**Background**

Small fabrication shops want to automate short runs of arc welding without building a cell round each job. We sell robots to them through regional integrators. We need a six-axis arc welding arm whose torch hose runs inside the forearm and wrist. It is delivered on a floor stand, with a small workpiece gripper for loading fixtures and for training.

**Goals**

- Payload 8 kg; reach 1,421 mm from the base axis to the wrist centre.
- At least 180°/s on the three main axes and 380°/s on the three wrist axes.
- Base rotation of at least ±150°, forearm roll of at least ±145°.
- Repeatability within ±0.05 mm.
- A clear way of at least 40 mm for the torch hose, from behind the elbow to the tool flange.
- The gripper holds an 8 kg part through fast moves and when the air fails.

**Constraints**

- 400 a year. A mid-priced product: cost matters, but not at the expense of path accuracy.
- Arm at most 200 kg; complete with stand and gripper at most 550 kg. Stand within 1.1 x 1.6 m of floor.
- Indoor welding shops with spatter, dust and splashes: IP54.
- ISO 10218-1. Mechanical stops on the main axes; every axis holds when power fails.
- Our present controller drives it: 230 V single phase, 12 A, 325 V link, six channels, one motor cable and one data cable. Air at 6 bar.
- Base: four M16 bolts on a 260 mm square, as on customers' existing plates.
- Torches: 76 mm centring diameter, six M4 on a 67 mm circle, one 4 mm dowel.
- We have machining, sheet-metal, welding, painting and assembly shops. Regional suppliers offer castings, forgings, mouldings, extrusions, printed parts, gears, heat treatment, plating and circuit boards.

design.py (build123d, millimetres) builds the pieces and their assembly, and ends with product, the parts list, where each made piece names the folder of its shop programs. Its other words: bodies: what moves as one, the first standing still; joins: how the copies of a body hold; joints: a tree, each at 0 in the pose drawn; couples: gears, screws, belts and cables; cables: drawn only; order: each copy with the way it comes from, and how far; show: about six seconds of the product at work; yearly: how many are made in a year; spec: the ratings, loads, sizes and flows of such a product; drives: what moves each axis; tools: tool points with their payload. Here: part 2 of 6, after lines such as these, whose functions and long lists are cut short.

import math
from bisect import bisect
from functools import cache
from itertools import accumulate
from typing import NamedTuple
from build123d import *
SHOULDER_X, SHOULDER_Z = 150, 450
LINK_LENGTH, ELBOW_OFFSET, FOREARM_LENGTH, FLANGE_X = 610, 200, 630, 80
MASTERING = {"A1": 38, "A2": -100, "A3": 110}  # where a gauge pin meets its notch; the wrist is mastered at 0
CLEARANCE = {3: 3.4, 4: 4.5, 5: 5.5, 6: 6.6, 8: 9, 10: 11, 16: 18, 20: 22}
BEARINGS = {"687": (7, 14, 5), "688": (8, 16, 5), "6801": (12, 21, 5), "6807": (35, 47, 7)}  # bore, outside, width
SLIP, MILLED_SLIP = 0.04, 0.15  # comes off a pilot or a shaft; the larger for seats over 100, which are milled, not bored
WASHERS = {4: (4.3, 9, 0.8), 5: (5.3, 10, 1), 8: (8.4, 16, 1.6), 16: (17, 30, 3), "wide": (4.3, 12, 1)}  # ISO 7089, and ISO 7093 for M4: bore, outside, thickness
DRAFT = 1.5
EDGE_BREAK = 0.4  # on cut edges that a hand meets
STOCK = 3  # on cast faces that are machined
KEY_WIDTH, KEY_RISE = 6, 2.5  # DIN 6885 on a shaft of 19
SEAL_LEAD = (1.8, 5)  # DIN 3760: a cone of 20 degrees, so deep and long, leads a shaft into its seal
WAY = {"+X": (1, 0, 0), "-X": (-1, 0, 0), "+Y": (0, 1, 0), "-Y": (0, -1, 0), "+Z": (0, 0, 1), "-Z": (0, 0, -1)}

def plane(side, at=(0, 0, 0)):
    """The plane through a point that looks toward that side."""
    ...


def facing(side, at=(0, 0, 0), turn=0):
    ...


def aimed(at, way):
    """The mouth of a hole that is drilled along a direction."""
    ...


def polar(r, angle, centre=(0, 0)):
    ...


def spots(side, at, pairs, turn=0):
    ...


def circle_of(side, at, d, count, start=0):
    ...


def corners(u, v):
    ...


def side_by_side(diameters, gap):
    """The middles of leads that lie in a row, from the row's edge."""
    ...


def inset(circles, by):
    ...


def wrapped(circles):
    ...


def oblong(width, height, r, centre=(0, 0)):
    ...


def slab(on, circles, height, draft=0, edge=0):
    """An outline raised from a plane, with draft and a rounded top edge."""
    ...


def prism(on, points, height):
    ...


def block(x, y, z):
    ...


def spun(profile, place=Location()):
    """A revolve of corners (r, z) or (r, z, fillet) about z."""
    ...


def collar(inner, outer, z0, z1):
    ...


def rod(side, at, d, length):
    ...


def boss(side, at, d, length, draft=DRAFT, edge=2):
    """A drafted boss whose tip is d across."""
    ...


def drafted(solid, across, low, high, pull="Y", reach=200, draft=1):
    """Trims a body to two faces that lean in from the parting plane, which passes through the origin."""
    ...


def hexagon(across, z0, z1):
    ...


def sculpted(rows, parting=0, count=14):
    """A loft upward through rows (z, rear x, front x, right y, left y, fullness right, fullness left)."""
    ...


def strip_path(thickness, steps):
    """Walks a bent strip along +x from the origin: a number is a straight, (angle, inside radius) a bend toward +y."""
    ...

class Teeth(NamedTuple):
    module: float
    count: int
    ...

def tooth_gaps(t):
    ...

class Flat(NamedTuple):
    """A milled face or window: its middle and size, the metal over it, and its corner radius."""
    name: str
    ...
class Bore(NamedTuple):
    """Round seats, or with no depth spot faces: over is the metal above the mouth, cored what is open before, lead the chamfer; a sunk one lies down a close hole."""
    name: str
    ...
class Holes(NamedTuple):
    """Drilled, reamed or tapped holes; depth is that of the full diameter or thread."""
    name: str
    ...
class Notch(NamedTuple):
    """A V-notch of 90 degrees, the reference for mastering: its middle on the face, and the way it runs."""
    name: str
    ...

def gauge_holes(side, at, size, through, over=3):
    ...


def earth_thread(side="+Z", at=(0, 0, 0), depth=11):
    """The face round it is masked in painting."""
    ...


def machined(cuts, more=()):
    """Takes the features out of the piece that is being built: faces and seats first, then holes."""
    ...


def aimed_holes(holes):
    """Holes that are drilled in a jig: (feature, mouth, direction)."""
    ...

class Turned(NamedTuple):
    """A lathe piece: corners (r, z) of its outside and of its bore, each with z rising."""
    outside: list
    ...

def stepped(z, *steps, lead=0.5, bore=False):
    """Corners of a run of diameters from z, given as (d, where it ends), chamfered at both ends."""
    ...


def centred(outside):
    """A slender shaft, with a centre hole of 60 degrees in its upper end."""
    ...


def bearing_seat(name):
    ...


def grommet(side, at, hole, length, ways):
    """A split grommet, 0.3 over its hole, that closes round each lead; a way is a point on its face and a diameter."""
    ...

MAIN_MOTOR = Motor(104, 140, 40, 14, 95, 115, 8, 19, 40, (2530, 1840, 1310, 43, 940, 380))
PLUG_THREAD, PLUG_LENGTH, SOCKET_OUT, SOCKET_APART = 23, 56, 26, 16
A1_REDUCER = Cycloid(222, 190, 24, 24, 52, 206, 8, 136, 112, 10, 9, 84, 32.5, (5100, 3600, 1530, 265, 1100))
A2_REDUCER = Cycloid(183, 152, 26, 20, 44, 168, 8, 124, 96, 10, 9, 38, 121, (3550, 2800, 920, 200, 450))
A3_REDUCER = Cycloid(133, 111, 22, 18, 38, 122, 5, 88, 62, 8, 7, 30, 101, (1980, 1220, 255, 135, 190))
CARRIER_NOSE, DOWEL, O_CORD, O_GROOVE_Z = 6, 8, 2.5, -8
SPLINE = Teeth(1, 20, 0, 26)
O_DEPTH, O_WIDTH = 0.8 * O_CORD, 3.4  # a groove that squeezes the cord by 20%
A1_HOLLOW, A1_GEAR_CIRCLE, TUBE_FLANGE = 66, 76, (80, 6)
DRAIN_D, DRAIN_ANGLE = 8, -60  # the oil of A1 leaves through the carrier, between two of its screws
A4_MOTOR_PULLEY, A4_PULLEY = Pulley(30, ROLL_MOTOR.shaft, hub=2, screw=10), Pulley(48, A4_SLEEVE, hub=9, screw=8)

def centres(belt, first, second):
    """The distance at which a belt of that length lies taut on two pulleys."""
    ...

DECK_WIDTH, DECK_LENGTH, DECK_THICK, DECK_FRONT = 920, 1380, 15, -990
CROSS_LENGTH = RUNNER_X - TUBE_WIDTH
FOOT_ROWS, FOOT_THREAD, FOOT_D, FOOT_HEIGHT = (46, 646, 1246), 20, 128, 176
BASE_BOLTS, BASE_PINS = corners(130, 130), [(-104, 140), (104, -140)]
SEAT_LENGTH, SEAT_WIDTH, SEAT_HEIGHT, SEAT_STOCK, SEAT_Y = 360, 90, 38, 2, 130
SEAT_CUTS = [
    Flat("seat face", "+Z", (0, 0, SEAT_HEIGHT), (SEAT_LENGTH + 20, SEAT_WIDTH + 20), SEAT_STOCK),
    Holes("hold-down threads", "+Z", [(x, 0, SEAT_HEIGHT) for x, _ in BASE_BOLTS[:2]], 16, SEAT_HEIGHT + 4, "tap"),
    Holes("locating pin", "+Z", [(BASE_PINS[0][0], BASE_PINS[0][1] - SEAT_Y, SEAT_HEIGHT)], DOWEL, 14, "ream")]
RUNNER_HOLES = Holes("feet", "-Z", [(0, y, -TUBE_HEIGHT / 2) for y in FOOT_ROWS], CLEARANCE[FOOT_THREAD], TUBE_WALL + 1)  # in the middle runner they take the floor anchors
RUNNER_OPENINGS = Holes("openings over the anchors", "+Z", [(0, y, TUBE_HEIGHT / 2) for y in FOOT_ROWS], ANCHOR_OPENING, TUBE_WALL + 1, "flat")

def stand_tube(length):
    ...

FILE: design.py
@cache
def make_runner():
    with BuildPart() as p:
        add(stand_tube(DECK_LENGTH))
        machined([RUNNER_HOLES, RUNNER_OPENINGS])
    return p.part


@cache
def make_cross_member():
    return stand_tube(CROSS_LENGTH)


@cache
def make_seat_bar():
    with BuildPart() as p:
        Box(SEAT_LENGTH, SEAT_WIDTH, SEAT_HEIGHT, align=(Align.CENTER, Align.CENTER, Align.MIN))
        chamfer(p.edges().group_by(Axis.Z)[-1], EDGE_BREAK)
        machined(SEAT_CUTS)
    return p.part


@cache
def levelling_foot():
    with BuildPart() as p:
        add(spun([(0, 0), (FOOT_D / 2, 0), (FOOT_D / 2, 18, 3), (47, 24), (44, 31, 2), (28, 35), (24, 46, 3), (13, 50), (13, 52), (0, 52)]))
    return p.part


@cache
def foot_stud():
    with BuildPart() as p:
        add(hexagon(24, 52, 66))
        add(Turned(stepped(60, (FOOT_THREAD, FOOT_HEIGHT), lead=1.5)).revolved())
    return p.part


# ---------------------------------------------------------------- base: x is the robot's front at A1 = 0, z = 0 its mounting face
FOOT_CORNER, FOOT_THICK, LEDGE_X = 23.5, 26, -180  # a footprint of 333.5 x 307
PAD_X, PAD_HALF, PAD_TOP, PAD_WALL = -160, 98, 208, 18
A1_SEAT_Z = 262
BASE_TOP = A1_SEAT_Z - A1_REDUCER.out
BASE_WEB, NOSE_SEAT = 20, 4
COVER_R, COVER_THICK, COVER_Z, COVER_ARC, COVER_BEND, COVER_TAIL = 152.2, 1.5, (116, 256), 137, 3, 38
TAIL_TOP = 242  # under the stop lug
COVER_SCREWS, COVER_SCREW_Z = (-120, -60, 0, 60, 120), 125
STRIP_SCREWS, STRIP_SCREW_Z, STRIP_THICK, STRIP_DEPTH = (-132, 132), 243, 3, 18  # a screw holds each end of the brush strip
BOX_SCREWS = [(y, z) for y in (-84, 84) for z in (62, 164)]
BASE_WINDOW = (0, 118), (88, 98)
HORN_X, HORN_HALF, HORN_Z = (-198, -132), 11, (PAD_TOP + 3, 263)  # the stop of A1
EARTH_AT = (LEDGE_X + 2.5, 60, 11)
BOX_PLATE, BOX_PLATE_SCREWS = 3, [(y, 113) for y in (-86, 86)]  # it closes the connector box toward the base, and comes off with it
TRAY_R, TRAY_THICK, TRAY_Z, TRAY_EAR, TRAY_SCREWS = 141, 1.5, 4, 20, [polar(153, 45 + 90 * k) for k in range(4)]  # it closes the base, and the leads' loose turn lies on it
GAUGE_R, HARNESS_WAY = 141, 58
DRAIN_AT, DRAIN_RING = (*polar(A1_REDUCER.out_circle / 2, DRAIN_ANGLE), BASE_TOP), (9, 2)
DRAIN_PLUG = (DRAIN_AT[0], -102, BASE_TOP - 13)  # it lies behind the cable cover
BASE_CUTS = [
    Flat("mounting face", "-Z", (-13, 0, 0), (370, 340), STOCK),
    Bore("heads of the carrier screws", "-Z", A1_REDUCER.out_holes("+Z", (0, 0, BASE_TOP - BASE_WEB)), 20, 0, 4),
    Holes("ears of the tray", "-Z", [(x, y, 0) for x, y in TRAY_SCREWS], TRAY_EAR + 10, TRAY_Z, "flat"),
    Holes("tray screws", "-Z", [(x, y, TRAY_Z) for x, y in TRAY_SCREWS], 4, 9, "tap"),
    Holes("locating pins", "-Z", [(x, y, 0) for x, y in BASE_PINS], DOWEL, FOOT_THICK + 2, "ream"),
    Holes("hold-down bolts", "-Z", [(x, y, 0) for x, y in BASE_BOLTS], CLEARANCE[16], FOOT_THICK + 4),
    Bore("washers", "+Z", [(x, y, FOOT_THICK - 2) for x, y in BASE_BOLTS], 33, 0, 4),
    Bore("top face", "+Z", [(0, 0, BASE_TOP + NOSE_SEAT)], 156, 0, STOCK, cored=52),
    Bore("carrier seat", "+Z", [(0, 0, BASE_TOP + NOSE_SEAT)], A1_REDUCER.carrier, NOSE_SEAT, cored=52, lead=0.6, fit=True),
    Holes("carrier screws", "+Z", A1_REDUCER.out_holes("+Z", (0, 0, BASE_TOP)), CLEARANCE[10], BASE_WEB + 1),
    Holes("carrier dowel", "+Z", A1_REDUCER.dowel_hole("+Z", (0, 0, BASE_TOP)), DOWEL, BASE_WEB + 4, "ream"),
    Bore("way for the harness", "+Z", [(0, 0, BASE_TOP)], HARNESS_WAY, BASE_WEB + 3, cored=52),
    Bore("seat of the drain's ring", "+Z", [DRAIN_AT], DRAIN_RING[0] + 2 * DRAIN_RING[1], 0.8 * DRAIN_RING[1]),
    Holes("oil drain", "+Z", [DRAIN_AT], DRAIN_D, BASE_TOP - DRAIN_PLUG[2]),
    Bore("drain plug face", "-Y", [DRAIN_PLUG], 18, 0, STOCK + 1),
    Holes("drain plug", "-Y", [DRAIN_PLUG], 12, 13, "tap"),
    Holes("drain way", "-Y", [DRAIN_PLUG], 10, DRAIN_AT[1] - DRAIN_PLUG[1] + 5),
    Flat("top of the horn", "+Z", (sum(HORN_X) / 2, 0, HORN_Z[1]), (90, 50), STOCK + 1),
    Notch("A1 reference", "+Z", (-GAUGE_R, 0, HORN_Z[1]), (1, 0, 0), 6),
    Flat("box face", "-X", (PAD_X, 0, PAD_TOP - 84), (220, 170), 8),
    Bore("earth face", "-X", [EARTH_AT], 18, 0, 3),
    Holes("earth bolt", "-X", [EARTH_AT], 8, 14, "tap"),
    Flat("cable window", "-X", (PAD_X + PAD_WALL + 2, *BASE_WINDOW[0]), BASE_WINDOW[1], PAD_WALL + 2, 12),
    Holes("heads of the box plate's screws", "-X", [(PAD_X, y, z) for y, z in BOX_PLATE_SCREWS], 9, 5, "flat"),
    Holes("box screws", "-X", [(PAD_X, y, z) for y, z in BOX_SCREWS], 6, 13, "tap")]
COVER_HOLES = [((*polar(COVER_R, a), COVER_SCREW_Z), (*polar(-1, a), 0)) for a in COVER_SCREWS]
STRIP_HOLES = [((*polar(COVER_R, a), STRIP_SCREW_Z), (*polar(-1, a), 0)) for a in STRIP_SCREWS]
COVER_THREAD = Holes("cover screws", "+Z", [(0, 0, 0)], 6, 14, "tap")


def base_horn():
    """It overhangs the connector box, and a rib ties it to the neck."""
    (rear, front), low, high = HORN_X, HORN_Z[0], HORN_Z[1] + STOCK
    side = [(rear, low), (PAD_X, low), (PAD_X, 176), (-98, 176), (-98, 196), (front + 8, 234), (front, 238), (front - 1, high), (rear + 1.5, high)]
    horn = prism(plane("-Y", (0, 20, 0)), side, 40) & slab(Plane.XY.offset(170), oblong(140, 2 * HORN_HALF + 4.5, 2, (-150, 0)), 100, DRAFT)
    return horn.fillet(2.5, horn.faces().sort_by(Axis.Z)[-1].edges())


@cache
def base_outside():
    rise, (x, y) = FOOT_THICK + STOCK, BASE_BOLTS[0]
    with BuildPart() as p:
        add(spun([(0, -STOCK), (153.9, -STOCK), (151.6, 140, 6), (104, 150, 8), (101, BASE_TOP - 14, 8), (75, BASE_TOP - 10, 3), (74, BASE_TOP + NOSE_SEAT + STOCK), (0, BASE_TOP + NOSE_SEAT + STOCK)]))
        add([Rot(0, 0, 90 * k) * slab(Plane.XY.offset(-STOCK), [(x, y, FOOT_CORNER), (50, 112, 26), (112, 50, 26)], rise, DRAFT, 4) for k in range(4)])
        add(slab(Plane.XY.offset(-STOCK), oblong(80, 2 * PAD_HALF - 14, 10, (LEDGE_X + 40, 0)), rise - 2, DRAFT, 4))
        add(slab(Plane.XY.offset(-STOCK), oblong(76, 2 * PAD_HALF + 3.6, 9, (PAD_X + 31, 0)), 139, 1, 4))
        add(slab(Plane.XY.offset(100), oblong(80, 126, 12, (PAD_X + 42, 0)), 82, 1, 6))
        add(slab(Plane.XY.offset(100), oblong(PAD_WALL + 7, 2 * PAD_HALF - 1, 7, (PAD_X + PAD_WALL / 2 - 1.2, 0)), PAD_TOP - 100, 1, 3))
        add([base_horn(), slab(Plane.XY.offset(144), oblong(32, 48, 5, (DRAIN_PLUG[0], DRAIN_PLUG[1] + 20)), DRAIN_PLUG[2] + 10.5 - 144, DRAFT, 2)])
    return p.part


@cache
def base_room():
    with BuildPart() as p:
        add(spun([(0, -20), (144, -20), (141.5, 130, 8), (95, 140, 12), (92, BASE_TOP - BASE_WEB - 2, 8), (27, BASE_TOP - BASE_WEB - 2), (26, BASE_TOP + 12), (0, BASE_TOP + 12)]))
        add(slab(Plane.XY.offset(-20), oblong(80, 150, 10, (PAD_X + 52, 0)), 145, 1, 6))
        add(slab(Plane.XY.offset(100), oblong(80, 106, 10, (PAD_X + 54, 0)), 73, 1, 6))
    return p.part


def make_base_frame():
    with BuildPart() as p:
        add(base_outside() - base_room())
        machined(BASE_CUTS, aimed_holes((COVER_THREAD, *hole) for hole in COVER_HOLES))
    return p.part


@cache
def tray_face():
    with BuildSketch() as s:
        Circle(TRAY_R)
        for at in TRAY_SCREWS:
            SlotCenterPoint((0, 0), at, TRAY_EAR)
        with Locations(*TRAY_SCREWS):
            Circle(CLEARANCE[4] / 2, mode=Mode.SUBTRACT)
    return s.sketch


def make_cable_tray():
    with BuildPart() as p:
        extrude(tray_face(), TRAY_THICK, dir=(0, 0, 1))
    return p.part


# The cover is open to the rear: with its five screws out, it springs off to the front.
COVER_STRIP = [COVER_TAIL, (90 - COVER_ARC, COVER_BEND), 2, (2 * COVER_ARC, COVER_R), 2, (90 - COVER_ARC, COVER_BEND), COVER_TAIL]


def cover_start():
    """Where the strip begins, at the right tail's end: it runs forward from there."""
    ends = strip_path(COVER_THICK, COVER_STRIP).bounding_box()
    return COVER_R + COVER_THICK - ends.max.X, -ends.center().Y, COVER_Z[0]


def make_cable_cover():
    with BuildPart() as p:
        extrude(Pos(cover_start()) * strip_path(COVER_THICK, COVER_STRIP), COVER_Z[1] - COVER_Z[0], dir=(0, 0, 1))
        add(prism(Plane.XY.offset(TAIL_TOP), [(0, 0), polar(400, COVER_ARC - 1), polar(400, 1 - COVER_ARC)], 20), mode=Mode.SUBTRACT)
        cut_faces = [face for face in p.faces() if face.area < COVER_THICK * face.outer_wire().length / 2]
        chamfer([edge for face in cut_faces for edge in face.edges() if abs(edge.length - COVER_THICK) > 0.01], EDGE_BREAK)
        add([aimed(*hole) * collar(0, CLEARANCE[size], -2, 6) for size, holes in ((6, COVER_HOLES), (4, STRIP_HOLES)) for hole in holes], mode=Mode.SUBTRACT)
    return p.part


def brush_strip():
    """A nylon brush in a channel that grips the cover's upper edge."""
    inner, outer, top = COVER_R, COVER_R + COVER_THICK, COVER_Z[1]
    with BuildPart() as p:
        with BuildSketch(Plane.XZ.rotated((0, 0, 2 - COVER_ARC))):
            Polygon((outer, top - STRIP_DEPTH), (outer + STRIP_THICK, top - STRIP_DEPTH), (outer + STRIP_THICK, top + 2), (inner - 4, top + 5), (inner - 4, top + 3),
                    (inner - 2, top - 8), (inner, top - 8), (inner, top), (outer, top), align=None)
        revolve(axis=Axis.Z, revolution_arc=2 * COVER_ARC - 4)
        add([aimed(*hole) * collar(0, CLEARANCE[4], 0, 6) for hole in STRIP_HOLES], mode=Mode.SUBTRACT)
    return p.part


BOX_DEPTH, BOX_WALL, BOX_HALF, BOX_Z, BOX_SLANT = 55, 5, 100, (45, PAD_TOP), (16, 182)
BOX_REAR = PAD_X - BOX_DEPTH
BOX_GASKET, BOX_JOINT_X, BOX_RIM = 2, PAD_X - BOX_PLATE - 1.6, (12, 6)  # the gasket is squeezed by 20%, under a rim so wide and thick
MOTOR_SOCKET, DATA_SOCKET, SOCKET_PAD_Y = (18, 148), (-52, 148), -2  # y and z; the hood's gland points away from the data socket
SOCKET_WINDOW, SOCKET_SCREWS, DATA_THREAD, DATA_WALL = (66, 36), corners(41.5, 16), 20, 6  # a size 10 heavy-duty connector
BOARD_SIZE, BOARD_THICK, BOARD_HOLES, BOARD_Z, BOARD_X = (140, 70), 1.6, corners(65, 29), 94, BOX_REAR + 12
BOX_CUTS = [
    Flat("joint face", "+X", (BOX_JOINT_X, 0, sum(BOX_Z) / 2), (230, 190), STOCK),
    Bore("board posts", "+X", spots("+X", (BOARD_X, 0, BOARD_Z), BOARD_HOLES), 12, 0, 2.5),
    Bore("nut of the data socket", "+X", [(BOX_REAR + DATA_WALL, *DATA_SOCKET)], 30, 0, 2),
    Holes("board screws", "+X", spots("+X", (BOARD_X, 0, BOARD_Z), BOARD_HOLES), 3, 7.5, "tap"),
    Holes("box screws", "+X", [(BOX_JOINT_X, y, z) for y, z in BOX_SCREWS], CLEARANCE[6], BOX_DEPTH),
    Holes("plate screws", "+X", [(BOX_JOINT_X, y, z) for y, z in BOX_PLATE_SCREWS], 4, 10, "tap"),
    Flat("socket face", "-X", (BOX_REAR, SOCKET_PAD_Y, MOTOR_SOCKET[1]), (150, 64), 2.5),
    Flat("motor socket", "-X", (BOX_REAR + 12, *MOTOR_SOCKET), SOCKET_WINDOW, 12, 5),
    Bore("screw heads", "-X", [(BOX_REAR, y, z) for y, z in BOX_SCREWS], 11, 20, 1),
    Holes("socket screws", "-X", spots("-X", (BOX_REAR, *MOTOR_SOCKET), SOCKET_SCREWS), 4, 11, "tap"),
    Holes("data socket", "-X", [(BOX_REAR, *DATA_SOCKET)], DATA_THREAD + 0.5, 11)]


def box_outline(less):
    return oblong(2 * (BOX_HALF - less), BOX_Z[1] - BOX_Z[0] - 2 * less, max(14 - less, 6))


def box_shell(wall, start):
    low, high = BOX_Z
    body = slab(plane("-X", (start, 0, (low + high) / 2)), box_outline(wall), start - BOX_REAR - wall, DRAFT)
    (dx, z), shift = BOX_SLANT, 1.4 * wall
    body -= prism(plane("-Y", (0, 150, -shift)), [(PAD_X - dx + 10, high + 11), (BOX_REAR - 10, high + 11), (BOX_REAR - 10, z - 11)], 300)
    return body.fillet(7 - 0.8 * wall, [e for e in body.edges() if e.bounding_box().max.X < PAD_X - 5 and e.length > 60])


@cache
def box_outside():
    with BuildPart() as p:
        add(box_shell(0, BOX_JOINT_X + STOCK))
        add(slab(plane("-X", (BOX_REAR + 1, SOCKET_PAD_Y, MOTOR_SOCKET[1])), oblong(140, 52, 6), 3, 10))
    return p.part


@cache
def box_room():
    with BuildPart() as p:
        add(box_shell(BOX_WALL, BOX_JOINT_X + STOCK + 4))
        mouth, deep = plane("-X", (BOX_JOINT_X + STOCK + 4, 0, sum(BOX_Z) / 2)), STOCK + 4 + BOX_RIM[1]
        add(slab(mouth, box_outline(-2), deep) - slab(mouth, box_outline(BOX_RIM[0]), deep, DRAFT), mode=Mode.SUBTRACT)
        add([slab(plane("+X", (BOX_REAR, 0, 0)), [(y, z, 9.5), (y + math.copysign(16, y), z, 9.5)], BOX_DEPTH + 10, DRAFT) for y, z in BOX_SCREWS], mode=Mode.SUBTRACT)
        add([slab(plane("+X", (BOX_JOINT_X - 16, 0, 0)), [(y, z, 7), (y + math.copysign(12, y), z, 7)], 26, DRAFT) for y, z in BOX_PLATE_SCREWS], mode=Mode.SUBTRACT)
        add([boss("+X", at, 7, BOARD_X - BOX_REAR + 2, 5, 0) for at in spots("+X", (BOX_REAR, 0, BOARD_Z), BOARD_HOLES)], mode=Mode.SUBTRACT)
        add(slab(plane("+X", (BOX_REAR, SOCKET_PAD_Y, MOTOR_SOCKET[1])), oblong(136, 48, 6), BOX_WALL + 3, 10), mode=Mode.SUBTRACT)
    return p.part


def make_connector_box():
    with BuildPart() as p:
        add(box_outside() - box_room())
        machined(BOX_CUTS)
    return p.part


POWER_D, RESOLVER_D, EARTH_D = (10, 10, 7, 7, 7, 7), 6, 4.5  # the leads of A1 to A6, and the earth wire
POWER_WAYS, RESOLVER_WAYS = [(34 - u, 144) for u in side_by_side((*POWER_D, EARTH_D), 2.5)], [(12 * (k - 2.5), 121) for k in range(6)]  # y and z; the seventh is the earth wire's
ENTRY_Z, ENTRY_SIZE, ENTRY_THICK, ENTRY_WINDOW = 132, (84, 66), 10, (72, 38)  # the frame that seals and grips the leads sits on the box plate, inside the base's window
ENTRY_SCREWS = [(y, ENTRY_Z + dz) for y, dz in corners(33, 26)]
ENTRY_THREADS = Holes("entry screws", "+Z", [(y, z, BOX_PLATE) for y, z in ENTRY_SCREWS], 4, BOX_PLATE + 2, "tap")


def cable_entry():
    ways = zip(POWER_WAYS + RESOLVER_WAYS + ENTRY_SCREWS, (*POWER_D, EARTH_D, *[RESOLVER_D] * len(RESOLVER_WAYS), *[CLEARANCE[4]] * len(ENTRY_SCREWS)))
    with BuildPart() as p:
        add(slab(plane("+X", (PAD_X, 0, ENTRY_Z)), oblong(*ENTRY_SIZE, 10), ENTRY_THICK, edge=1))
        add([rod("+X", (PAD_X, *at), d, ENTRY_THICK) for at, d in ways], mode=Mode.SUBTRACT)
    return p.part


def box_joint_face(window):
    """The outline that the box's gasket and its plate share, round a window."""
    with BuildSketch() as s:
        add(Pos(0, sum(BOX_Z) / 2) * Face(wrapped(box_outline(1))))
        add(Face(wrapped(window)), mode=Mode.SUBTRACT)
        for size, places in ((6, BOX_SCREWS), (4, BOX_PLATE_SCREWS)):
            with Locations(*places):
                Circle(CLEARANCE[size] / 2, mode=Mode.SUBTRACT)
    return s.sketch


@cache
def box_plate_face():
    return box_joint_face(oblong(*ENTRY_WINDOW, 5, (0, ENTRY_Z)))


def make_box_plate():
    with BuildPart() as p:
        extrude(box_plate_face(), BOX_PLATE, dir=(0, 0, 1))
        machined([ENTRY_THREADS])
    return p.part


@cache
def box_gasket_face():
    return box_joint_face(oblong(2 * (BOX_SCREWS[-1][0] - 10), BOX_Z[1] - BOX_Z[0] - 2 * BOX_RIM[0], 8, (0, sum(BOX_Z) / 2)))


def make_box_gasket():
    with BuildPart() as p:
        extrude(box_gasket_face(), BOX_GASKET, dir=(0, 0, 1))
    return p.part


def make_resolver_board():
    with BuildPart() as p:
        with BuildSketch():
            Rectangle(*BOARD_SIZE)
            with Locations(*BOARD_HOLES):
                Circle(1.6, mode=Mode.SUBTRACT)
        extrude(amount=BOARD_THICK)
    return p.part


def motor_socket():
    with BuildPart() as p:
        add(slab(Plane.XY, oblong(93, 43, 4), 4))
        add(slab(Plane.XY.offset(-10), oblong(SOCKET_WINDOW[0] - 1, SOCKET_WINDOW[1] - 1, 5), 10))
        add(slab(Plane.XY.offset(4), oblong(73, 43, 5), 14))
        add(slab(Plane.XY.offset(10), oblong(63, 33, 3), 8), mode=Mode.SUBTRACT)
        add([rod("+Z", (u, v, 0), CLEARANCE[4], 4) for u, v in SOCKET_SCREWS], mode=Mode.SUBTRACT)
    return p.part


def motor_hood():
    with BuildPart() as p:
        add(slab(Plane.XY.offset(10), oblong(63, 33, 3), 8))
        add(slab(Plane.XY.offset(18), oblong(74, 50, 16), 48, 2, 13))
        add(spun([(0, 0), (17, 0), (17, 16), (14, 18), (14, 30, 4), (0, 30)], facing("-X", (-30, 0, 42))))
    return p.part


def data_socket():
    with BuildPart() as p:
        add(Turned(stepped(-16, (DATA_THREAD, 0), (26, 4), (PLUG_THREAD, 20)), [(0, 8), (9, 8), (9, 20)]).revolved())
    return p.part


def data_socket_nut():
    with BuildPart() as p:
        add(hexagon(24, 0, 4))
        add(collar(0, DATA_THREAD, 0, 4), mode=Mode.SUBTRACT)
    return p.part


# ---------------------------------------------------------------- column: in the base's frame at A1 = 0
PLATE_R, PLATE_Z = 150, (268, 292)
EARS, EAR_Y, EAR_WIDTH, EAR_RAMP = (48, -66), 152, 38, (34, 44)  # a web ties the two ears of a side, and a ramp, so wide and deep, leads it into the rim
LUG_OUTLINE, LUG_HALF, LUG_BUFFER = [(150, 280, 8), (175, 251, 6), (185, 251, 6), (185, 268, 6), (160, 291, 5)], 11, (179, 257)
A1_MOTOR_X, A1_MOTOR_Z = -66, 420
A1_GEAR, A1_PINION = Teeth(1.5, 68, 0, 14), Teeth(1.5, 20, 0, 15)
A1_GEAR_Z = A1_SEAT_Z + A1_REDUCER.back + 2
CEILING_Z, CEILING, A1_TUBE, A1_TUBE_SEAL = 312, 12, (54, 62), 75
A2_SEAT_Y, A2_MOTOR_Y, HUB_R, HUB_Y = -30, EAR_Y, 100, 45
SKIRT_R, SKIRT_Z = (117, 127), 244  # it shields the A1 reducer
HUB_CONE, MOTOR_FLANGE = [(HUB_R - 1.2, HUB_Y, 3), (HUB_R - 9, HUB_Y + 2, 6), (58, 76, 45), (53, 140)], 15
INPUT_HUB, INPUT_SEAL, SEAL_WIDTH, SEAL_DEPTH = 32, 47, 7, 29
OIL_PLUGS, OIL_PLUG_Y = [(SHOULDER_X + 30, SHOULDER_Z + 74), (SHOULDER_X + 32, SHOULDER_Z - 66)], 74
A2_STOPS, A2_STOP_R, A2_STOP_Y = (154, -130), 120, -74  # degrees forward from upright
A2_STOP_HALF, A2_STOP_BACKS = 15, (166, -148)  # each stop is a rib, so thick to each side at its root, that runs back from the buffer to this angle
A2_GAUGE, HUB_RIBS = (SHOULDER_X - 48, 8, SHOULDER_Z + 106), (24, 46)
NECK = [(282, -120, 120, -114, 114, 2.1, 2.1), (310, -116, 112, -106, 106, 2.2, 2.2), (337, -120, 122, -76, 92, 2.6, 2.4), (374, -126, 160, -62, 76, 3.5, 2.8), (428, -126, 150, -60, 60, 5, 5)]
NECK_ROOM = [(CEILING_Z + CEILING, -106, 90, -76, 84, 2.4, 2.3), (342, -110, 104, -60, 78, 2.8, 2.5), (372, -115, 120, -54, 65, 3.6, 2.8), (406, -115, 120, -52, 54, 4.4, 4)]
REAR_WINDOW, SIDE_WINDOW, GUARD_THICK, GUARD_LIP = (366, 76, 56), (-14, 370, 52), 2, 5  # rubber guards their edges
HARNESS_CLAMP, HARNESS_INSERT, HARNESS_Z, HARNESS_FOOT_Y = (48, 16), 41, 342, -54  # it grips the leads just over the hollow of A1, so that their twist ends there
HARNESS_SCREWS = [(x, -68, HARNESS_Z) for x in (-10, 10)]
# The leads are numbered: 0 to 5 power, 6 to 11 resolver, 12 the earth wire. In the clamp, those of A1 and A2 lie toward the side window.
LEAD_D = (*POWER_D, *[RESOLVER_D] * 6, EARTH_D)
TUBE_LANES = {0: polar(13.5, 115), 1: polar(13.5, 65), 6: (-3.7, 2.5), 7: (3.7, 2.5), 12: (0, -4.5), **{k: polar(15, 156 + 32.5 * n) for n, k in enumerate((3, 10, 2, 9, 5, 8, 4, 11))}}
A2_AT = (SHOULDER_X, A2_SEAT_Y, SHOULDER_Z)
A2_MOTOR_AT, A1_MOTOR_AT = (SHOULDER_X, A2_MOTOR_Y, SHOULDER_Z), (A1_MOTOR_X, 0, A1_MOTOR_Z)
FIXTURE_HOLES = [polar(138, a) for a in (95, 180, -95)]
A1_PLUGS = [(x, -110, 304) for x in (-36, 8)]  # filler and level plug
PINION_BEARING_Z = CEILING_Z + 5
PINION_KEEPERS = [(*polar(28, a, (A1_MOTOR_X, 0)), PINION_BEARING_Z) for a in (-70, 70)]  # two washers hold the bearing up
KEEPER_HOLES = Holes("keeper screws", "-Z", PINION_KEEPERS, 4, 7, "tap")
EARTH_ANGLE, HOLDER_ANGLES, HOLDER_SCREW_Z, PINION_SEAL = -42, (13, 160), sum(PLATE_Z) / 2, 45
A1_GAUGE = (*polar(GAUGE_R, 180 + MASTERING["A1"]), PLATE_Z[1] - 2)  # its pin points down at the base's horn
TRUNK_HOLDER, TRUNK_TURN = (68, -124, PLATE_Z[1] - 2), -30  # it leads the trunk through the one sector that the link arm never sweeps
COLUMN_EARTH = (*polar(PLATE_R, EARTH_ANGLE), HOLDER_SCREW_Z), (*polar(-1, EARTH_ANGLE), 0)


def on_side(at, depth, side):
    return tuple(Vector(at) - Vector(WAY[side]) * depth)


def motor_seat(m, side, at, play=0):
    return [Flat("motor face", side, at, (m.side + 22, m.side + 22), 6),
            Bore("motor pilot", side, [at], m.pilot + play, 4, cored=m.pilot - 20, lead=0.5, fit=not play),
            Holes("motor screws", side, m.screws(side, at), m.screw, 2 * m.screw + 5, "tap")]


def reducer_seat(c, side, at, margin=22):
    return [Bore("reducer face", side, [at], c.flange + margin, 0, 6, cored=c.pilot - 8),
            Bore("reducer pilot", side, [at], c.pilot, c.back + 1, cored=c.pilot - 8, lead=1, fit=True),
            Holes("reducer screws", side, c.case_holes(side, at), c.case_screw, max(2 * c.case_screw + 1, 14), "tap")]


def input_seal_seat(at):
    return Bore("shaft seal", "+Y", [on_side(at, SEAL_DEPTH - SEAL_WIDTH, "+Y")], INPUT_SEAL, SEAL_WIDTH, 2.5, cored=37, lead=0.5, fit=True)

COLUMN_CUTS = [
    Bore("skirt", "-Z", [(0, 0, SKIRT_Z)], 2 * SKIRT_R[1] + 4, 0, 5.5, cored=2 * SKIRT_R[0] - 2),
    *reducer_seat(A1_REDUCER, "-Z", (0, 0, A1_SEAT_Z), 8),
    Bore("tube seal", "-Z", [(0, 0, CEILING_Z)], A1_TUBE_SEAL, SEAL_WIDTH, 3, cored=65, lead=0.6, fit=True),
    Bore("keeper washers", "-Z", PINION_KEEPERS, WASHERS["wide"][1] + 1, 0, PINION_BEARING_Z - CEILING_Z + 3),
    Bore("way in for the pinion bearing", "-Z", [(A1_MOTOR_X, 0, CEILING_Z)], BEARINGS["6807"][1] + 1.6, PINION_BEARING_Z - CEILING_Z - 1, 3, cored=40),
    Bore("pinion bearing", "-Z", [(A1_MOTOR_X, 0, PINION_BEARING_Z - 1)], bearing_seat("6807"), 1 + BEARINGS["6807"][2], cored=40, lead=0.5, fit=True, sunk=True),
    Bore("pinion seal", "-Z", [(A1_MOTOR_X, 0, PINION_BEARING_Z + BEARINGS["6807"][2])], PINION_SEAL, SEAL_WIDTH, cored=40, lead=0.5, fit=True, sunk=True),
    Holes("fixture holes", "-Z", [(*uv, PLATE_Z[0]) for uv in FIXTURE_HOLES], CLEARANCE[8], 28, over=2),
    *motor_seat(MAIN_MOTOR, "+Z", A1_MOTOR_AT, 0.3),  # the pinion's bearing centres this motor
    *gauge_holes("+Z", A1_GAUGE, 8, 26, 4),
    Bore("holder seat", "+Z", [TRUNK_HOLDER], 20, 0, 4),
    Holes("holder stud", "+Z", [TRUNK_HOLDER], 8, 13, "tap"),
    *reducer_seat(A2_REDUCER, "-Y", A2_AT),
    Bore("A1 plug faces", "-Y", A1_PLUGS, 20, 0, 3),
    Holes("A1 oil plugs", "-Y", A1_PLUGS, 12, 13, "tap"),
    Holes("A1 oil ways", "-Y", A1_PLUGS, 10, 32),
    Bore("heads of the harness clamp's screws", "-Y", HARNESS_SCREWS, 13, 0, 12),
    Holes("harness clamp screws", "-Y", HARNESS_SCREWS, CLEARANCE[6], HARNESS_FOOT_Y - HARNESS_SCREWS[0][1] + 2),
    *motor_seat(MAIN_MOTOR, "+Y", A2_MOTOR_AT),
    input_seal_seat(A2_MOTOR_AT),
    Bore("oil plug faces", "+Y", [(x, OIL_PLUG_Y, z) for x, z in OIL_PLUGS], 22, 0, 3),
    *gauge_holes("+Y", A2_GAUGE, 8, 37),
    Holes("oil plugs", "+Y", [(x, OIL_PLUG_Y, z) for x, z in OIL_PLUGS], 12, 13, "tap"),
    Holes("oil ways", "+Y", [(x, OIL_PLUG_Y, z) for x, z in OIL_PLUGS], 10, 42),
    Holes("buffer studs", "+Y", [(LUG_BUFFER[0], LUG_HALF, LUG_BUFFER[1])], 6, 2 * LUG_HALF + 3, "tap"),
    *(Holes("transport threads", side, [(x, way * EAR_Y, HOLDER_SCREW_Z) for x in EARS], 10, 18, "tap") for side, way in (("+Y", 1), ("-Y", -1)))]
HOLDER_HOLES = [((*polar(PLATE_R, a), HOLDER_SCREW_Z), (*polar(-1, a), 0)) for a in HOLDER_ANGLES]
RIM_HOLES = [*((Holes("holder screws", "+Z", [(0, 0, 0)], 6, 13, "tap"), *hole) for hole in HOLDER_HOLES), (earth_thread(), *COLUMN_EARTH)]


def about_a2(r, angle, y):
    return SHOULDER_X + r * math.sin(math.radians(angle)), y, SHOULDER_Z + r * math.cos(math.radians(angle))


def a2_stop(face, back):
    return slab(plane("-Y"), [(*about_a2(A2_STOP_R, a, 0)[::2], A2_STOP_HALF) for a in (face, back)], -A2_STOP_Y, DRAFT, 6)


def a2_stop_foot():
    """It ties the front stop to the hub; the rear one stands on the neck."""
    face, back = A2_STOPS[0], A2_STOP_BACKS[0]
    outline = [(*about_a2(r, a, 0)[::2], A2_STOP_HALF - 3) for r, a in ((HUB_R - 4, face - 4), (HUB_R - 4, back + 4), (A2_STOP_R, back), (A2_STOP_R, face))]
    return slab(plane("-Y"), outline, -A2_SEAT_Y - 1, DRAFT, 3)


def link_relief(wall):
    """The room in which the link arm's skirt and stop lug swing."""
    return spun([(0, -200), (148 + wall, -200), (143 + wall, A2_SEAT_Y + 1 + wall, 8), (0, A2_SEAT_Y + 1 + wall)], facing("+Y", (SHOULDER_X, 0, SHOULDER_Z)))


def rear_window(more=0):
    start = -90 if more > 0 else -100
    return slab(plane("-X", (start, 0, REAR_WINDOW[0])), inset(oblong(*REAR_WINDOW[1:], 24), -more), 160 + start)


def side_window(more=0):
    return boss("+Y", (SIDE_WINDOW[0], 30, SIDE_WINDOW[1]), SIDE_WINDOW[2] + 2 * more, 90, edge=0)


def ear_webs():
    (wide, deep), front, y = EAR_RAMP, EARS[0] + EAR_WIDTH / 2 - 2, EAR_Y - 3
    side = [(EARS[1], y), (front, y), (front + wide, y - deep)]
    return prism(Plane.XY.offset(PLATE_Z[0] - 5), [*((u, -v) for u, v in side), *side[::-1]], PLATE_Z[1] - PLATE_Z[0] + 10)


@cache
def column_outside():
    low, high = PLATE_Z
    axis = facing("+Y", (SHOULDER_X, 0, SHOULDER_Z))
    with BuildPart() as p:
        add(drafted(sculpted(NECK), "Z", 200, A1_MOTOR_Z + STOCK + 1) - link_relief(0))
        add(drafted(collar(0, 2 * PLATE_R, low - 5, high + 5).fuse(ear_webs()), "Z", low - 1.5, high + 1.5))
        add(drafted(collar(0, 2 * SKIRT_R[1], 220, low + 5), "Z", SKIRT_Z - STOCK - 2, 400))
        add([slab(plane(side, (x, 0, HOLDER_SCREW_Z)), oblong(EAR_WIDTH + 5, high - low + 1.6, 6), EAR_Y, 1, 2) for x in EARS for side in ("+Y", "-Y")])
        add([slab(plane("-Y"), LUG_OUTLINE, LUG_HALF, 3), mirror(slab(plane("-Y"), LUG_OUTLINE, LUG_HALF, 3), Plane.XZ, mode=Mode.PRIVATE)])
        add(spun([(0, A2_SEAT_Y - STOCK), (HUB_R - 0.9, A2_SEAT_Y - STOCK), (HUB_R, 0), *HUB_CONE, (0, HUB_CONE[-1][1])], axis))
        add(slab(plane("-Y", on_side(A2_MOTOR_AT, STOCK, "-Y")), oblong(MAIN_MOTOR.side + 5, MAIN_MOTOR.side + 5, 14), MOTOR_FLANGE + STOCK + 3, edge=4))
        add([*(boss("+Y", (x, 40, z), 20, OIL_PLUG_Y + 2 - 40, 4, 0) for x, z in OIL_PLUGS), *(boss("-Y", (x, y + 26, z), 28, 28, 3, 1.5) for x, y, z in A1_PLUGS)])
        add([Pos(SHOULDER_X, 0, SHOULDER_Z) * Rot(0, a, 0) * drafted(slab(plane("+X", (-9, 0, 0)), [(-23, 92, 5), (24, 92, 5), (0, HUB_R + 2, 7)], 18), "X", -7, 7, reach=40, draft=4) for a in HUB_RIBS])
        add([*(a2_stop(*ends) for ends in zip(A2_STOPS, A2_STOP_BACKS)), a2_stop_foot()])
        add([slab(plane(side, about_a2(A2_STOP_R - 16, A2_STOPS[0], 0)), [(0, 0, 14), (8, way * -14, 15.5)], 24, 3, 5) for side, way in (("-Y", 1), ("+Y", -1))])
        ear = slab(plane("-Y"), [(A2_GAUGE[0], A2_GAUGE[2], 9.5), (A2_GAUGE[0] + 12, A2_GAUGE[2] - 24, 13)], 27, 2, 3)
        add([ear, slab(plane("+Y"), [(A2_GAUGE[0], -A2_GAUGE[2], 9.5), (A2_GAUGE[0] + 12, 24 - A2_GAUGE[2], 13)], A2_GAUGE[1] + 2, 2)])
    return p.part


@cache
def column_rooms():
    """The cores: the A1 gear room with the cable room, and the A2 gear room."""
    axis, pilot = facing("+Y", (SHOULDER_X, 0, SHOULDER_Z)), A2_REDUCER.pilot / 2 - STOCK
    with BuildPart() as cables:
        add(sculpted(NECK_ROOM, count=8) - link_relief(10) - axis * collar(0, 2 * HUB_R - 16, -100, 200))
        add(spun([(0, CEILING_Z), (32, CEILING_Z), (31, 335), (25, 343), (25, A1_MOTOR_Z), (0, A1_MOTOR_Z)], Pos(A1_MOTOR_X, 0)), mode=Mode.SUBTRACT)  # the tunnel round the pinion
        add(spun([(0, A1_SEAT_Z - 46), (SKIRT_R[0], A1_SEAT_Z - 42), (SKIRT_R[0], A1_SEAT_Z - STOCK), (A1_REDUCER.pilot / 2 - STOCK, A1_SEAT_Z - STOCK),
                  (A1_REDUCER.pilot / 2 - STOCK, CEILING_Z - 2, 4), (32.5, CEILING_Z - 2), (32.5, 342), (0, 342)]))
        add(spun([(0, 302), (20, 302), (20, A1_MOTOR_Z - 7), (38, A1_MOTOR_Z - 7), (38, A1_MOTOR_Z + 30), (0, A1_MOTOR_Z + 32)], Pos(A1_MOTOR_X, 0)))
        add(slab(plane("+Y", (0, HARNESS_FOOT_Y - 24, HARNESS_Z)), oblong(44, HARNESS_CLAMP[1] + 6, 8), 24, DRAFT, 2), mode=Mode.SUBTRACT)
        add([rear_window(), side_window()])
    seal = A2_MOTOR_Y - SEAL_DEPTH
    gears = spun([(0, A2_SEAT_Y - 30), (pilot - 1, A2_SEAT_Y - 30), (pilot, A2_SEAT_Y - STOCK), (pilot, 0), (86, 10, 5), (86, 36, 8), (48, 70, 30), (42, seal - 8, 8), (18.5, seal - 4), (18.5, seal + 9),
                  (38, seal + 9, 3), (38, A2_MOTOR_Y + STOCK), (37, A2_MOTOR_Y + 30), (0, A2_MOTOR_Y + 30)], axis)
    return cables.part, gears


def make_column():
    with BuildPart() as p:
        add(column_outside().cut(*column_rooms()))
        machined([*COLUMN_CUTS, KEEPER_HOLES], aimed_holes(RIM_HOLES))
    return p.part


@cache
def neck_wall(more):
    outside, room = ([(z, x0 - by, x1 + by, y0 - by, y1 + by, *full) for z, x0, x1, y0, y1, *full in rows] for rows, by in ((NECK, more), (NECK_ROOM, -more)))
    return sculpted(outside) - sculpted(room, count=8)


def window_grommet(window):
    """A channel of rubber, cut to length, that grips the wall all round the window."""
    with BuildPart() as p:
        add(neck_wall(GUARD_THICK) & window(GUARD_LIP))
        add([window(-GUARD_THICK), neck_wall(0) - window()], mode=Mode.SUBTRACT)
    return p.part


def harness_clamp():
    d, high = HARNESS_CLAMP
    with BuildPart() as p:
        with BuildSketch(Plane.XY.offset(HARNESS_Z - high / 2)):
            Circle(d / 2)
            Rectangle(34, -HARNESS_FOOT_Y, align=(Align.CENTER, Align.MAX))
            Circle(HARNESS_INSERT / 2, mode=Mode.SUBTRACT)
        extrude(amount=high)
        add([rod("+Y", (x, HARNESS_FOOT_Y, z), 6, 14) for x, _, z in HARNESS_SCREWS], mode=Mode.SUBTRACT)
    return p.part


def harness_grommet():
    top = HARNESS_Z + HARNESS_CLAMP[1] / 2
    return grommet("+Z", (0, 0, top), HARNESS_INSERT, HARNESS_CLAMP[1], [((*at, top), LEAD_D[k]) for k, at in TUBE_LANES.items()])


# An O-ring lies on the step of the tube's flange, clear of the carrier's bore, and is squeezed against the floor of that bore: it passes no edge on its way in.
TUBE_LENGTH, TUBE_STEP, TUBE_RING = 114, TUBE_FLANGE[1] - O_DEPTH, 73
CABLE_TUBE = Turned([*stepped(0, (TUBE_FLANGE[0] - 2 * SLIP, TUBE_STEP), (TUBE_RING, TUBE_FLANGE[1] - 0.1), (A1_TUBE[1], TUBE_LENGTH), lead=0.8)[:-2],
                     (A1_TUBE[1] / 2, TUBE_LENGTH - SEAL_LEAD[1]), (A1_TUBE[1] / 2 - SEAL_LEAD[0], TUBE_LENGTH)], stepped(0, (A1_TUBE[0], TUBE_LENGTH), lead=0.8, bore=True))
LINER_D, LINER_BORE, LINER_ENDS = A1_TUBE[0] + 0.1, 48, (-BASE_WEB - 5, TUBE_LENGTH + 6)  # the greased leads slide on it, clear of the tube's and the base's edges
LINER = Turned(stepped(LINER_ENDS[0], (LINER_D, TUBE_LENGTH), (A1_TUBE[1] - 2 * SEAL_LEAD[0], LINER_ENDS[1])), stepped(LINER_ENDS[0], (LINER_BORE, LINER_ENDS[1]), lead=1.5, bore=True))
GEAR_RIM = 1.6  # it centres the gear on the reducer's input
CENTRE_GEAR = Turned(stepped(-GEAR_RIM, (A1_REDUCER.sleeve + 8, 0), (2 * A1_GEAR.tip, A1_GEAR.z1), lead=0.3),
                     stepped(-GEAR_RIM, (A1_REDUCER.sleeve - 3 + SLIP, 0), (A1_HOLLOW, A1_GEAR.z1), lead=0.3, bore=True))
CENTRE_GEAR_CUTS = [Holes("screw heads", "+Z", circle_of("+Z", (0, 0, A1_GEAR.z1), A1_GEAR_CIRCLE, 6), 8, 5, "flat"),
                    Holes("screws", "+Z", circle_of("+Z", (0, 0, A1_GEAR.z1 - 5), A1_GEAR_CIRCLE, 6), CLEARANCE[4], A1_GEAR.z1 - 4)]
HUB_GAP, HUB_LENGTH, HUB_BORE, KEYWAY_LENGTH = 4, 50, 41, 28
KEYWAY_REACH = MAIN_MOTOR.shaft / 2 + KEY_RISE + 0.3


class InputShaft(NamedTuple):
    """A keyed hub on the motor's shaft, in the motor's frame turned over: z runs away from its flange."""
    hub: float
    steps: tuple
    teeth: Teeth
    seal: float  # where the seal's track begins

    @property
    def blank(self):
        *shaft, (tip, start), end, lead = stepped(HUB_GAP, *self.steps, (2 * self.teeth.tip, self.teeth.z1))
        r, nose = shaft[2]
        return centred([*shaft[:2], (r, nose - SEAL_LEAD[1]), (r - SEAL_LEAD[0], nose), *shaft[3:], (tip, start + 2 * (tip - shaft[-1][0])), end, lead])

    @property
    def bore(self):
        return Holes("motor shaft", "-Z", [(0, 0, HUB_GAP)], MAIN_MOTOR.shaft, HUB_BORE, "ream")

    @property
    def screw_hole(self):
        return Holes("set screw", "-X", [(-self.hub / 2, 0, HUB_GAP + 7)], 5, (self.hub - MAIN_MOTOR.shaft) / 2 + 2, "tap")

    @property
    def screw_place(self):
        return facing("-X", (SLIP / 2 - MAIN_MOTOR.shaft / 2 - 5, 0, HUB_GAP + 7))


def splined_shaft(reach):
    return InputShaft(INPUT_HUB, ((INPUT_HUB, HUB_GAP + HUB_LENGTH), (2 * SPLINE.root - 0.5, reach + 6)), SPLINE._replace(z0=reach + 6, z1=reach + 6 + SPLINE.z1), SEAL_DEPTH - SEAL_WIDTH)


PINION_END = A1_MOTOR_Z - A1_GEAR_Z + 1
PINION_SEAT = BEARINGS["6807"][0]  # ground to js5, since the load runs round the bearing's inner ring
A1_SHAFT = InputShaft(PINION_SEAT, ((PINION_SEAT, A1_MOTOR_Z - PINION_BEARING_Z + SEAL_LEAD[1] - 1), (2 * A1_PINION.root - 0.25, PINION_END - A1_PINION.z1)),
                      A1_PINION._replace(z0=PINION_END - A1_PINION.z1, z1=PINION_END), A1_MOTOR_Z - PINION_BEARING_Z - 2 * SEAL_WIDTH)
A2_SHAFT = splined_shaft(A2_MOTOR_Y - A2_SEAT_Y - A2_REDUCER.back)


def input_shaft(shaft):
    with BuildPart() as p:
        add(shaft.blank.revolved())
        add(tooth_gaps(shaft.teeth), mode=Mode.SUBTRACT)
        add(block((0, KEYWAY_REACH), (-KEY_WIDTH / 2, KEY_WIDTH / 2), (0, HUB_GAP + KEYWAY_LENGTH)), mode=Mode.SUBTRACT)
        machined([shaft.bore])
        machined([shaft.screw_hole])
    return p.part


def make_a1_pinion():
    return input_shaft(A1_SHAFT)


def make_a2_input_shaft():
    return input_shaft(A2_SHAFT)


def make_a3_input_shaft():
    return input_shaft(A3_SHAFT)


def make_centre_gear():
    with BuildPart() as p:
        add(CENTRE_GEAR.revolved())
        add(tooth_gaps(A1_GEAR), mode=Mode.SUBTRACT)
        machined(CENTRE_GEAR_CUTS)
    return p.part


def make_cable_tube():
    with BuildPart() as p:
        add(CABLE_TUBE.revolved())
    return p.part


def make_tube_liner():
    with BuildPart() as p:
        add(LINER.revolved())
    return p.part


# ---------------------------------------------------------------- link arm: upright, with A2 at the origin
LINK_PARTING, LINK_WEB, LINK_WALL = -112, 16, 7
CARRIER_Y = A2_SEAT_Y - A2_REDUCER.out
A3_SEAT_Y = CARRIER_Y + A3_REDUCER.out
LOW_HUB, HIGH_HUB = 104, 79
LINK_ROWS = [(0, LOW_HUB, -146, -98, 2.1), (55, 98, -163, -100, 2.5), (130, 79, -171, -104, 3), (225, 62, -172, -106, 3.3), (320, 57, -172, -106, 3.3), (450, 56, -172, -106, 3.3),
             (510, 61, -170, -105, 3.3), (565, 74, -164, -92, 3), (LINK_LENGTH, HIGH_HUB, -156, -84, 2.8)]  # z, half width, outer y, inner y, fullness outside
LINK_FLAT, WEDGE = 6, [(232, 44, -108), (40, 88, -70)]  # the inner side's fullness; z, half width and y of the wedge's two ends
LINK_HOLES, LINK_HOLE_D, LINK_CAP_Y = (212, 428), 42, -107.5
WEDGE_PIPS = [(x, -98, 165) for x in (-11, 11)]
CLAMP_PADS, CLAMP_X, CLAMP_Y, CLAMP_SCREWS = (162, 488), 0, -173, 31
LINK_LUG_ANGLE, LINK_LUG_Y, LINK_LUG_END = -16, -66, -36
LINK_LUG = Rot(0, LINK_LUG_ANGLE, 0) * Pos(0, LINK_LUG_Y, A2_STOP_R + 6)
LINK_LUG_HALF = 10
UPPER_LUG, UPPER_LUG_R = (28, 32, 11), 72  # wide, long and its corners, and its middle from A3; its outer corners meet the buffers of A3
A3_GAUGE, ELBOW_LUG_END = (24, -2, -78), -43  # in a lug of the elbow housing; its pin points at the link arm's upper lug
LINK_EARTH = (0, CARRIER_Y - LINK_WEB, 0)
SEAT_RELIEFS, SEAT_RELIEF = ((0, 70), (LINK_LENGTH, 46)), 5  # z and diameter, and depth: the middle of each seat is cast hollow
LINK_FIXTURE = Holes("fixture holes", "+Y", [at for z, d in SEAT_RELIEFS for at in circle_of("+Y", (0, CARRIER_Y - SEAT_RELIEF, z), d - 20, 4, 45)], CLEARANCE[6], LINK_WEB)  # the carriers close them


def link_notch(name, gauge, turn, y, z, length):
    """Under the pin of a gauge that lies at (x, z) from its axis, when that link is turned so far against the link arm."""
    out = Vector(gauge[0], 0, gauge[1]).rotate(Axis.Y, turn)
    return Notch(name, "+Y", (out.X, y, z + out.Z), tuple(out.normalized()), length)


def carrier_seat(c, z):
    at, heads = (0, CARRIER_Y, z), (0, CARRIER_Y - LINK_WEB, z)
    return [Bore("carrier seat", "+Y", [(0, CARRIER_Y + NOSE_SEAT, z)], c.carrier, NOSE_SEAT, 1, dict(SEAT_RELIEFS)[z] - 4, lead=0.6, fit=True),
            Holes("carrier screws", "+Y", c.out_holes("+Y", at), CLEARANCE[c.out_screw], LINK_WEB + 3),
            Holes("carrier dowel", "+Y", c.dowel_hole("+Y", at), DOWEL, LINK_WEB + 4, "ream"),
            Bore("screw heads", "-Y", c.out_holes("+Y", heads), 2 * c.out_screw, 0, 4)]


LINK_CUTS = [
    *carrier_seat(A2_REDUCER, 0), *carrier_seat(A3_REDUCER, LINK_LENGTH),
    Bore("end of the stop lug", "+Y", [tuple((LINK_LUG * Pos(0, LINK_LUG_END - LINK_LUG_Y, 1.5)).position)], 48, 0, STOCK + 0.5),
    Flat("end of the upper lug", "+Y", (0, ELBOW_LUG_END, LINK_LENGTH - 86), (40, 18), STOCK + 0.5, 6),
    link_notch("A2 reference", (A2_GAUGE[0] - SHOULDER_X, A2_GAUGE[2] - SHOULDER_Z), -90 - MASTERING["A2"], LINK_LUG_END, 0, 8),
    link_notch("A3 reference", A3_GAUGE[::2], MASTERING["A3"] - 90, ELBOW_LUG_END, LINK_LENGTH, 2),
    Bore("earth face", "-Y", [LINK_EARTH], 12, 0, 4),
    earth_thread("-Y", LINK_EARTH, LINK_WEB - SEAT_RELIEF + 2),
    Bore("caps", "+Y", [(0, LINK_CAP_Y, z) for z in LINK_HOLES], LINK_HOLE_D, 12, 10, cored=36, fit=True),
    Bore("clamp pads", "-Y", [(CLAMP_X, CLAMP_Y, z) for z in CLAMP_PADS], 86, 0, 3),
    Holes("clamp screws", "-Y", [(CLAMP_X + dx, CLAMP_Y, z) for z in CLAMP_PADS for dx in (-CLAMP_SCREWS, CLAMP_SCREWS)], 6, 14, "tap")]
LINK_LUG_HOLE = Holes("buffer studs", "+X", [(LINK_LUG_HALF, 0, 0)], 6, 2 * LINK_LUG_HALF + 2, "tap", 2)


def barrel_end(row, way):
    z, r, outer, inner, full = row
    lean = lambda y, f: LINK_PARTING + (y - LINK_PARTING) * (0.12 + 0.88 * f ** 1.5)
    return [(z + way * r * math.sqrt(1 - f * f), r * f, lean(outer, f), lean(inner, f), full) for f in (0.97, 0.9, 0.8, 0.65, 0.5, 0.35, 0.22, 0.14)]


def link_rows(rows, wall=0):
    return [(z, wall - r, r - wall, outer + wall, inner - wall, full, LINK_FLAT) for z, r, outer, inner, full in rows]


def link_wedge():
    """The gusset that leads the arm's inner side into the shoulder."""
    ends = [Wire.make_polygon([(-half - 0.2 * (y - LINK_PARTING + 4), LINK_PARTING - 4, z), (half + 0.2 * (y - LINK_PARTING + 4), LINK_PARTING - 4, z), (half, y, z), (-half, y, z)]) for z, half, y in
            ((z, half - 6, y) for z, half, y in WEDGE)]
    wedge = Solid.make_loft(ends, ruled=True)
    return wedge.fillet(4, [e for e in wedge.edges() if e.length > 190 and e.center().Y > LINK_PARTING])


def screw_wells():
    """The wells in the outer side, in which the heads of the carrier screws lie."""
    web = CARRIER_Y - LINK_WEB - 2
    return [spun([(0, -190), (r + 5, -190), (r, web, 5), (0, web)], facing("+Y", (0, 0, z))) for z, c in ((0, A2_REDUCER), (LINK_LENGTH, A3_REDUCER)) for r in [c.out_circle / 2 + c.out_screw + 7]]


@cache
def link_outside():
    rows = [*barrel_end(LINK_ROWS[0], -1)[::-1], *LINK_ROWS, *barrel_end(LINK_ROWS[-1], 1)]
    hubs = ((0, A2_REDUCER, A2_SEAT_Y - 3), (LINK_LENGTH, A3_REDUCER, A3_SEAT_Y - 3))
    with BuildPart() as p:
        add(sculpted(link_rows(rows), LINK_PARTING, 40))
        add([link_wedge(), *(spun([(0, LINK_PARTING + 0.5), (c.flange / 2 + 11, LINK_PARTING + 0.5), (c.flange / 2 + 9.5, mouth, 1.5), (0, mouth)], facing("+Y", (0, 0, z))) for z, c, mouth in hubs),
             Rot(0, LINK_LUG_ANGLE, 0) * slab(plane("+Y", (0, -109, A2_STOP_R - 1)), oblong(2 * LINK_LUG_HALF + 2.2, 46, 6), 109 + LINK_LUG_END + STOCK, 1, 3),
             slab(plane("+Y", (0, -109, LINK_LENGTH - UPPER_LUG_R)), oblong(*UPPER_LUG), 109 + ELBOW_LUG_END + STOCK, 1, 2),
             *(boss("+Y", at, 7, 6, 10, 1) for at in WEDGE_PIPS), *(slab(plane("-Y", (CLAMP_X, -161, z)), oblong(80, 28, 12), 14.5, 4) for z in CLAMP_PADS)])
        floor = CARRIER_Y + NOSE_SEAT
        add([spun([(0, floor), (c.flange / 2 + 2.5, floor, 3), (c.flange / 2 + 4, -20), (0, -20)], facing("+Y", (0, 0, z))) for z, c, _ in hubs] + screw_wells(), mode=Mode.SUBTRACT)
        add([boss("-Y", (0, floor + 1, z), d, NOSE_SEAT + SEAT_RELIEF + 1, 5) for z, d in SEAT_RELIEFS], mode=Mode.SUBTRACT)
    return p.part


@cache
def link_room():
    with BuildPart() as p:
        add(sculpted(link_rows([(84, 84, -165, -101, 2.6), *LINK_ROWS[2:7], (550, 62, -164, -101, 3)], LINK_WALL), LINK_PARTING - 8, 18))
        add([boss("+Y", (0, -130, z), 36, 55, 1, 0) for z in LINK_HOLES])
    return p.part


def make_link_arm():
    with BuildPart() as p:
        add(link_outside() - link_room())
        machined([*LINK_CUTS, LINK_FIXTURE], [LINK_LUG * LINK_LUG_HOLE.solids()[0]])
    return p.part


# ---------------------------------------------------------------- elbow housing: A3 at the origin, A4 along x above it
A3_MOTOR_AT, A3_AT = (0, 52, 0), (0, A3_SEAT_Y, 0)
A3_SHAFT = splined_shaft(A3_MOTOR_AT[1] - A3_SEAT_Y - A3_REDUCER.back)
BARREL_R, DRUM_PLATE_R, DRUM_PLATE_X, BELT_ROOM_X, BELT_ROOM_WALL = 72, 105, (29, 45), -10, 12
A4_BELT = 375
A4_MOTOR_ANGLE = -127  # from the left, about A4
A4_MOTOR_YZ = polar(centres(A4_BELT, A4_PULLEY, A4_MOTOR_PULLEY), A4_MOTOR_ANGLE, (0, ELBOW_OFFSET))
BELT_ROOM, FITTING_YZ = [(0, ELBOW_OFFSET, 84), (*A4_MOTOR_YZ, 40), (0, 120, 39), (42, 123, 28)], (51, 196)
# The forearm has leads of its own. They begin at a sealed socket under the lid, pass the belt behind a partition, and leave through a grommet into the drum
WRIST_WAY_R, WRIST_WAY_ANGLE, WRIST_WAY_D, WRIST_GROMMET = 85, -61, 28, 8  # the socket passes this hole
WRIST_WAY = polar(WRIST_WAY_R, WRIST_WAY_ANGLE, (0, ELBOW_OFFSET))
LEAD_WAY_ANGLE, LEAD_WAY, PARTITION, PARTITION_ENDS = -11, 61, (43, 50), (-42, 25)  # from A4 toward the left wall, and along that wall
DRILL_FLAT = (10, 6)  # across and deep: a cast flat in the partition, on which the drill for the way to the set screw starts square
SOCKET_COLLAR, SOCKET_NOSE, SOCKET_FLAT, SOCKET_RING, PLUG_INSERT = (27, 3), 21, 9.8, (22, 1.5), (17.5, 22, 7)
GUIDE_SCREWS = [polar(76.5, a) for a in (-100, -150)]  # about A4
LID_SPLIT, LID_SEAM = 50, 0.4  # from A4 toward its motor: the lid ends and the motor's mount begins; sealant closes the seam and the faces
